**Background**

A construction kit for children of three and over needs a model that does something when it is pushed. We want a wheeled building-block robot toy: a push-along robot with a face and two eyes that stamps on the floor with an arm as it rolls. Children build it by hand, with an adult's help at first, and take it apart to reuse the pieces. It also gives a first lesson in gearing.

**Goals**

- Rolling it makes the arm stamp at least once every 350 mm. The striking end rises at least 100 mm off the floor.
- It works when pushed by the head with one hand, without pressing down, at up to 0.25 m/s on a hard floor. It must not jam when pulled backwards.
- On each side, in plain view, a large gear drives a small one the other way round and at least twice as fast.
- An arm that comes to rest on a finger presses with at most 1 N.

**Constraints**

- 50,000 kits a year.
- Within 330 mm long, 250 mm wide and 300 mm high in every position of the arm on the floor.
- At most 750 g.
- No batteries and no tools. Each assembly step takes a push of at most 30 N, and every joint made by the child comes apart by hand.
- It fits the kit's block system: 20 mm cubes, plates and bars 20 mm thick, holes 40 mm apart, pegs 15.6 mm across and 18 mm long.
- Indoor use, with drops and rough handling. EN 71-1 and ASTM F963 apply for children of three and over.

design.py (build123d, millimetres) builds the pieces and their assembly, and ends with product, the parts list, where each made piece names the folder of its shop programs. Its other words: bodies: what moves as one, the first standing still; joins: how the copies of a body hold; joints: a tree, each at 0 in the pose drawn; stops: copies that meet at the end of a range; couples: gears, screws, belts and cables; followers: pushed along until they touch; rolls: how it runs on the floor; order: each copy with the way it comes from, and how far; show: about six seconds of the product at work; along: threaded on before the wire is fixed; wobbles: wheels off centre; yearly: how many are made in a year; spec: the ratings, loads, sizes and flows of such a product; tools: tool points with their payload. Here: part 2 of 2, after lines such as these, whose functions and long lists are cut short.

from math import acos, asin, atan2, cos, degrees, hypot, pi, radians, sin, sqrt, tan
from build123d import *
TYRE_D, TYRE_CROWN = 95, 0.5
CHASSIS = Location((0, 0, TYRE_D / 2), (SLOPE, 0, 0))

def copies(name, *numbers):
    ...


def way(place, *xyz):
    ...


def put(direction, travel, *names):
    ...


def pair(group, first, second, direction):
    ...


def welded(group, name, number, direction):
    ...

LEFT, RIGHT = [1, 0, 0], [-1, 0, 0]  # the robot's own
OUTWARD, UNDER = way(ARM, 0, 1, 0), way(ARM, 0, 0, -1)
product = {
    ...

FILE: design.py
    "order": [
        welded("far rod", "Long rod half", 3, LEFT),
        welded("near rod", "Long rod half", 1, RIGHT),
        welded("far panel", "Panel half", 3, LEFT),
        welded("near panel", "Panel half", 1, RIGHT),
        welded("lever", "Short rod half", 1, LEFT),
        welded("hammer", "Short rod half", 3, LEFT),
        pair("near eye", "Eye back-1", "Eye front-1", way(CHASSIS, 0, -1, 0)),
        pair("far eye", "Eye back-2", "Eye front-2", way(CHASSIS, 0, -1, 0)),
        pair("near gear", "Gear-1", "Gear back-1", LEFT),
        pair("far gear", "Gear-2", "Gear back-2", RIGHT),
        pair("near wheel", "Wheel-1", "Tyre-1", RIGHT),
        pair("far wheel", "Wheel-2", "Tyre-2", LEFT),
        {"group": "arm", "steps": [{"put": ["@lever"]}, put(UNDER, 45, "Rocker-1"), *[put(OUTWARD, 25, block) for block in copies("Block", 1, 2, 3, 4)], put(OUTWARD, 25, "Clip-1")]},
        {"group": "near head", "steps": [{"put": ["@near panel"]}, put(RIGHT, 65, "Short dowel-1"), put(LEFT, 45, "Nose-1")]},
        # Each side is pinned while its rod lies flat, so that the pin ends flush and clear of the rocker
        {"group": "near side", "steps": [{"put": ["@near rod"]}, put(LEFT, 25, "Pin dowel-1"), put(LEFT, 25, "@near head")]},
        {"put": ["@far rod"]},
        put(RIGHT, 25, "Pin dowel-2"),
        put(RIGHT, 25, "@far panel"),
        put(RIGHT, 25, *copies("Head dowel", 1, 2)),
        put(LEFT, 150, *copies("Axle", 2, 4), "Long dowel-1"),
        put(RIGHT, 25, "Sleeve-1"),
        put(RIGHT, 100, "@arm"),
        put(RIGHT, 45, "Cam-1"),
        put(RIGHT, 105, "@near side"),
        put(RIGHT, 65, *copies("Axle", 1, 3)),
        put(RIGHT, 55, "@near wheel"),
        put(RIGHT, 55, "@near gear"),
        *[put(RIGHT, 25, name) for name in ("Adapter-2", "Pinion-1", "Adapter-1")],
        put(LEFT, 55, "@far wheel"),
        put(LEFT, 55, "@far gear"),
        *[put(LEFT, 25, name) for name in ("Adapter-4", "Pinion-2", "Adapter-3")],
        put(OUTWARD, 45, "@hammer"),
        put(way(CHASSIS, 0, 0, 1), 25, "@near eye"),
        put(way(CHASSIS, 0, 0, 1), 25, "@far eye"),
    ],
    "show": [{"move": {"roll": round(3 * pi * TYRE_D)}, "seconds": 6, "steady": True}],
    "spec": {"grams": 650},
}
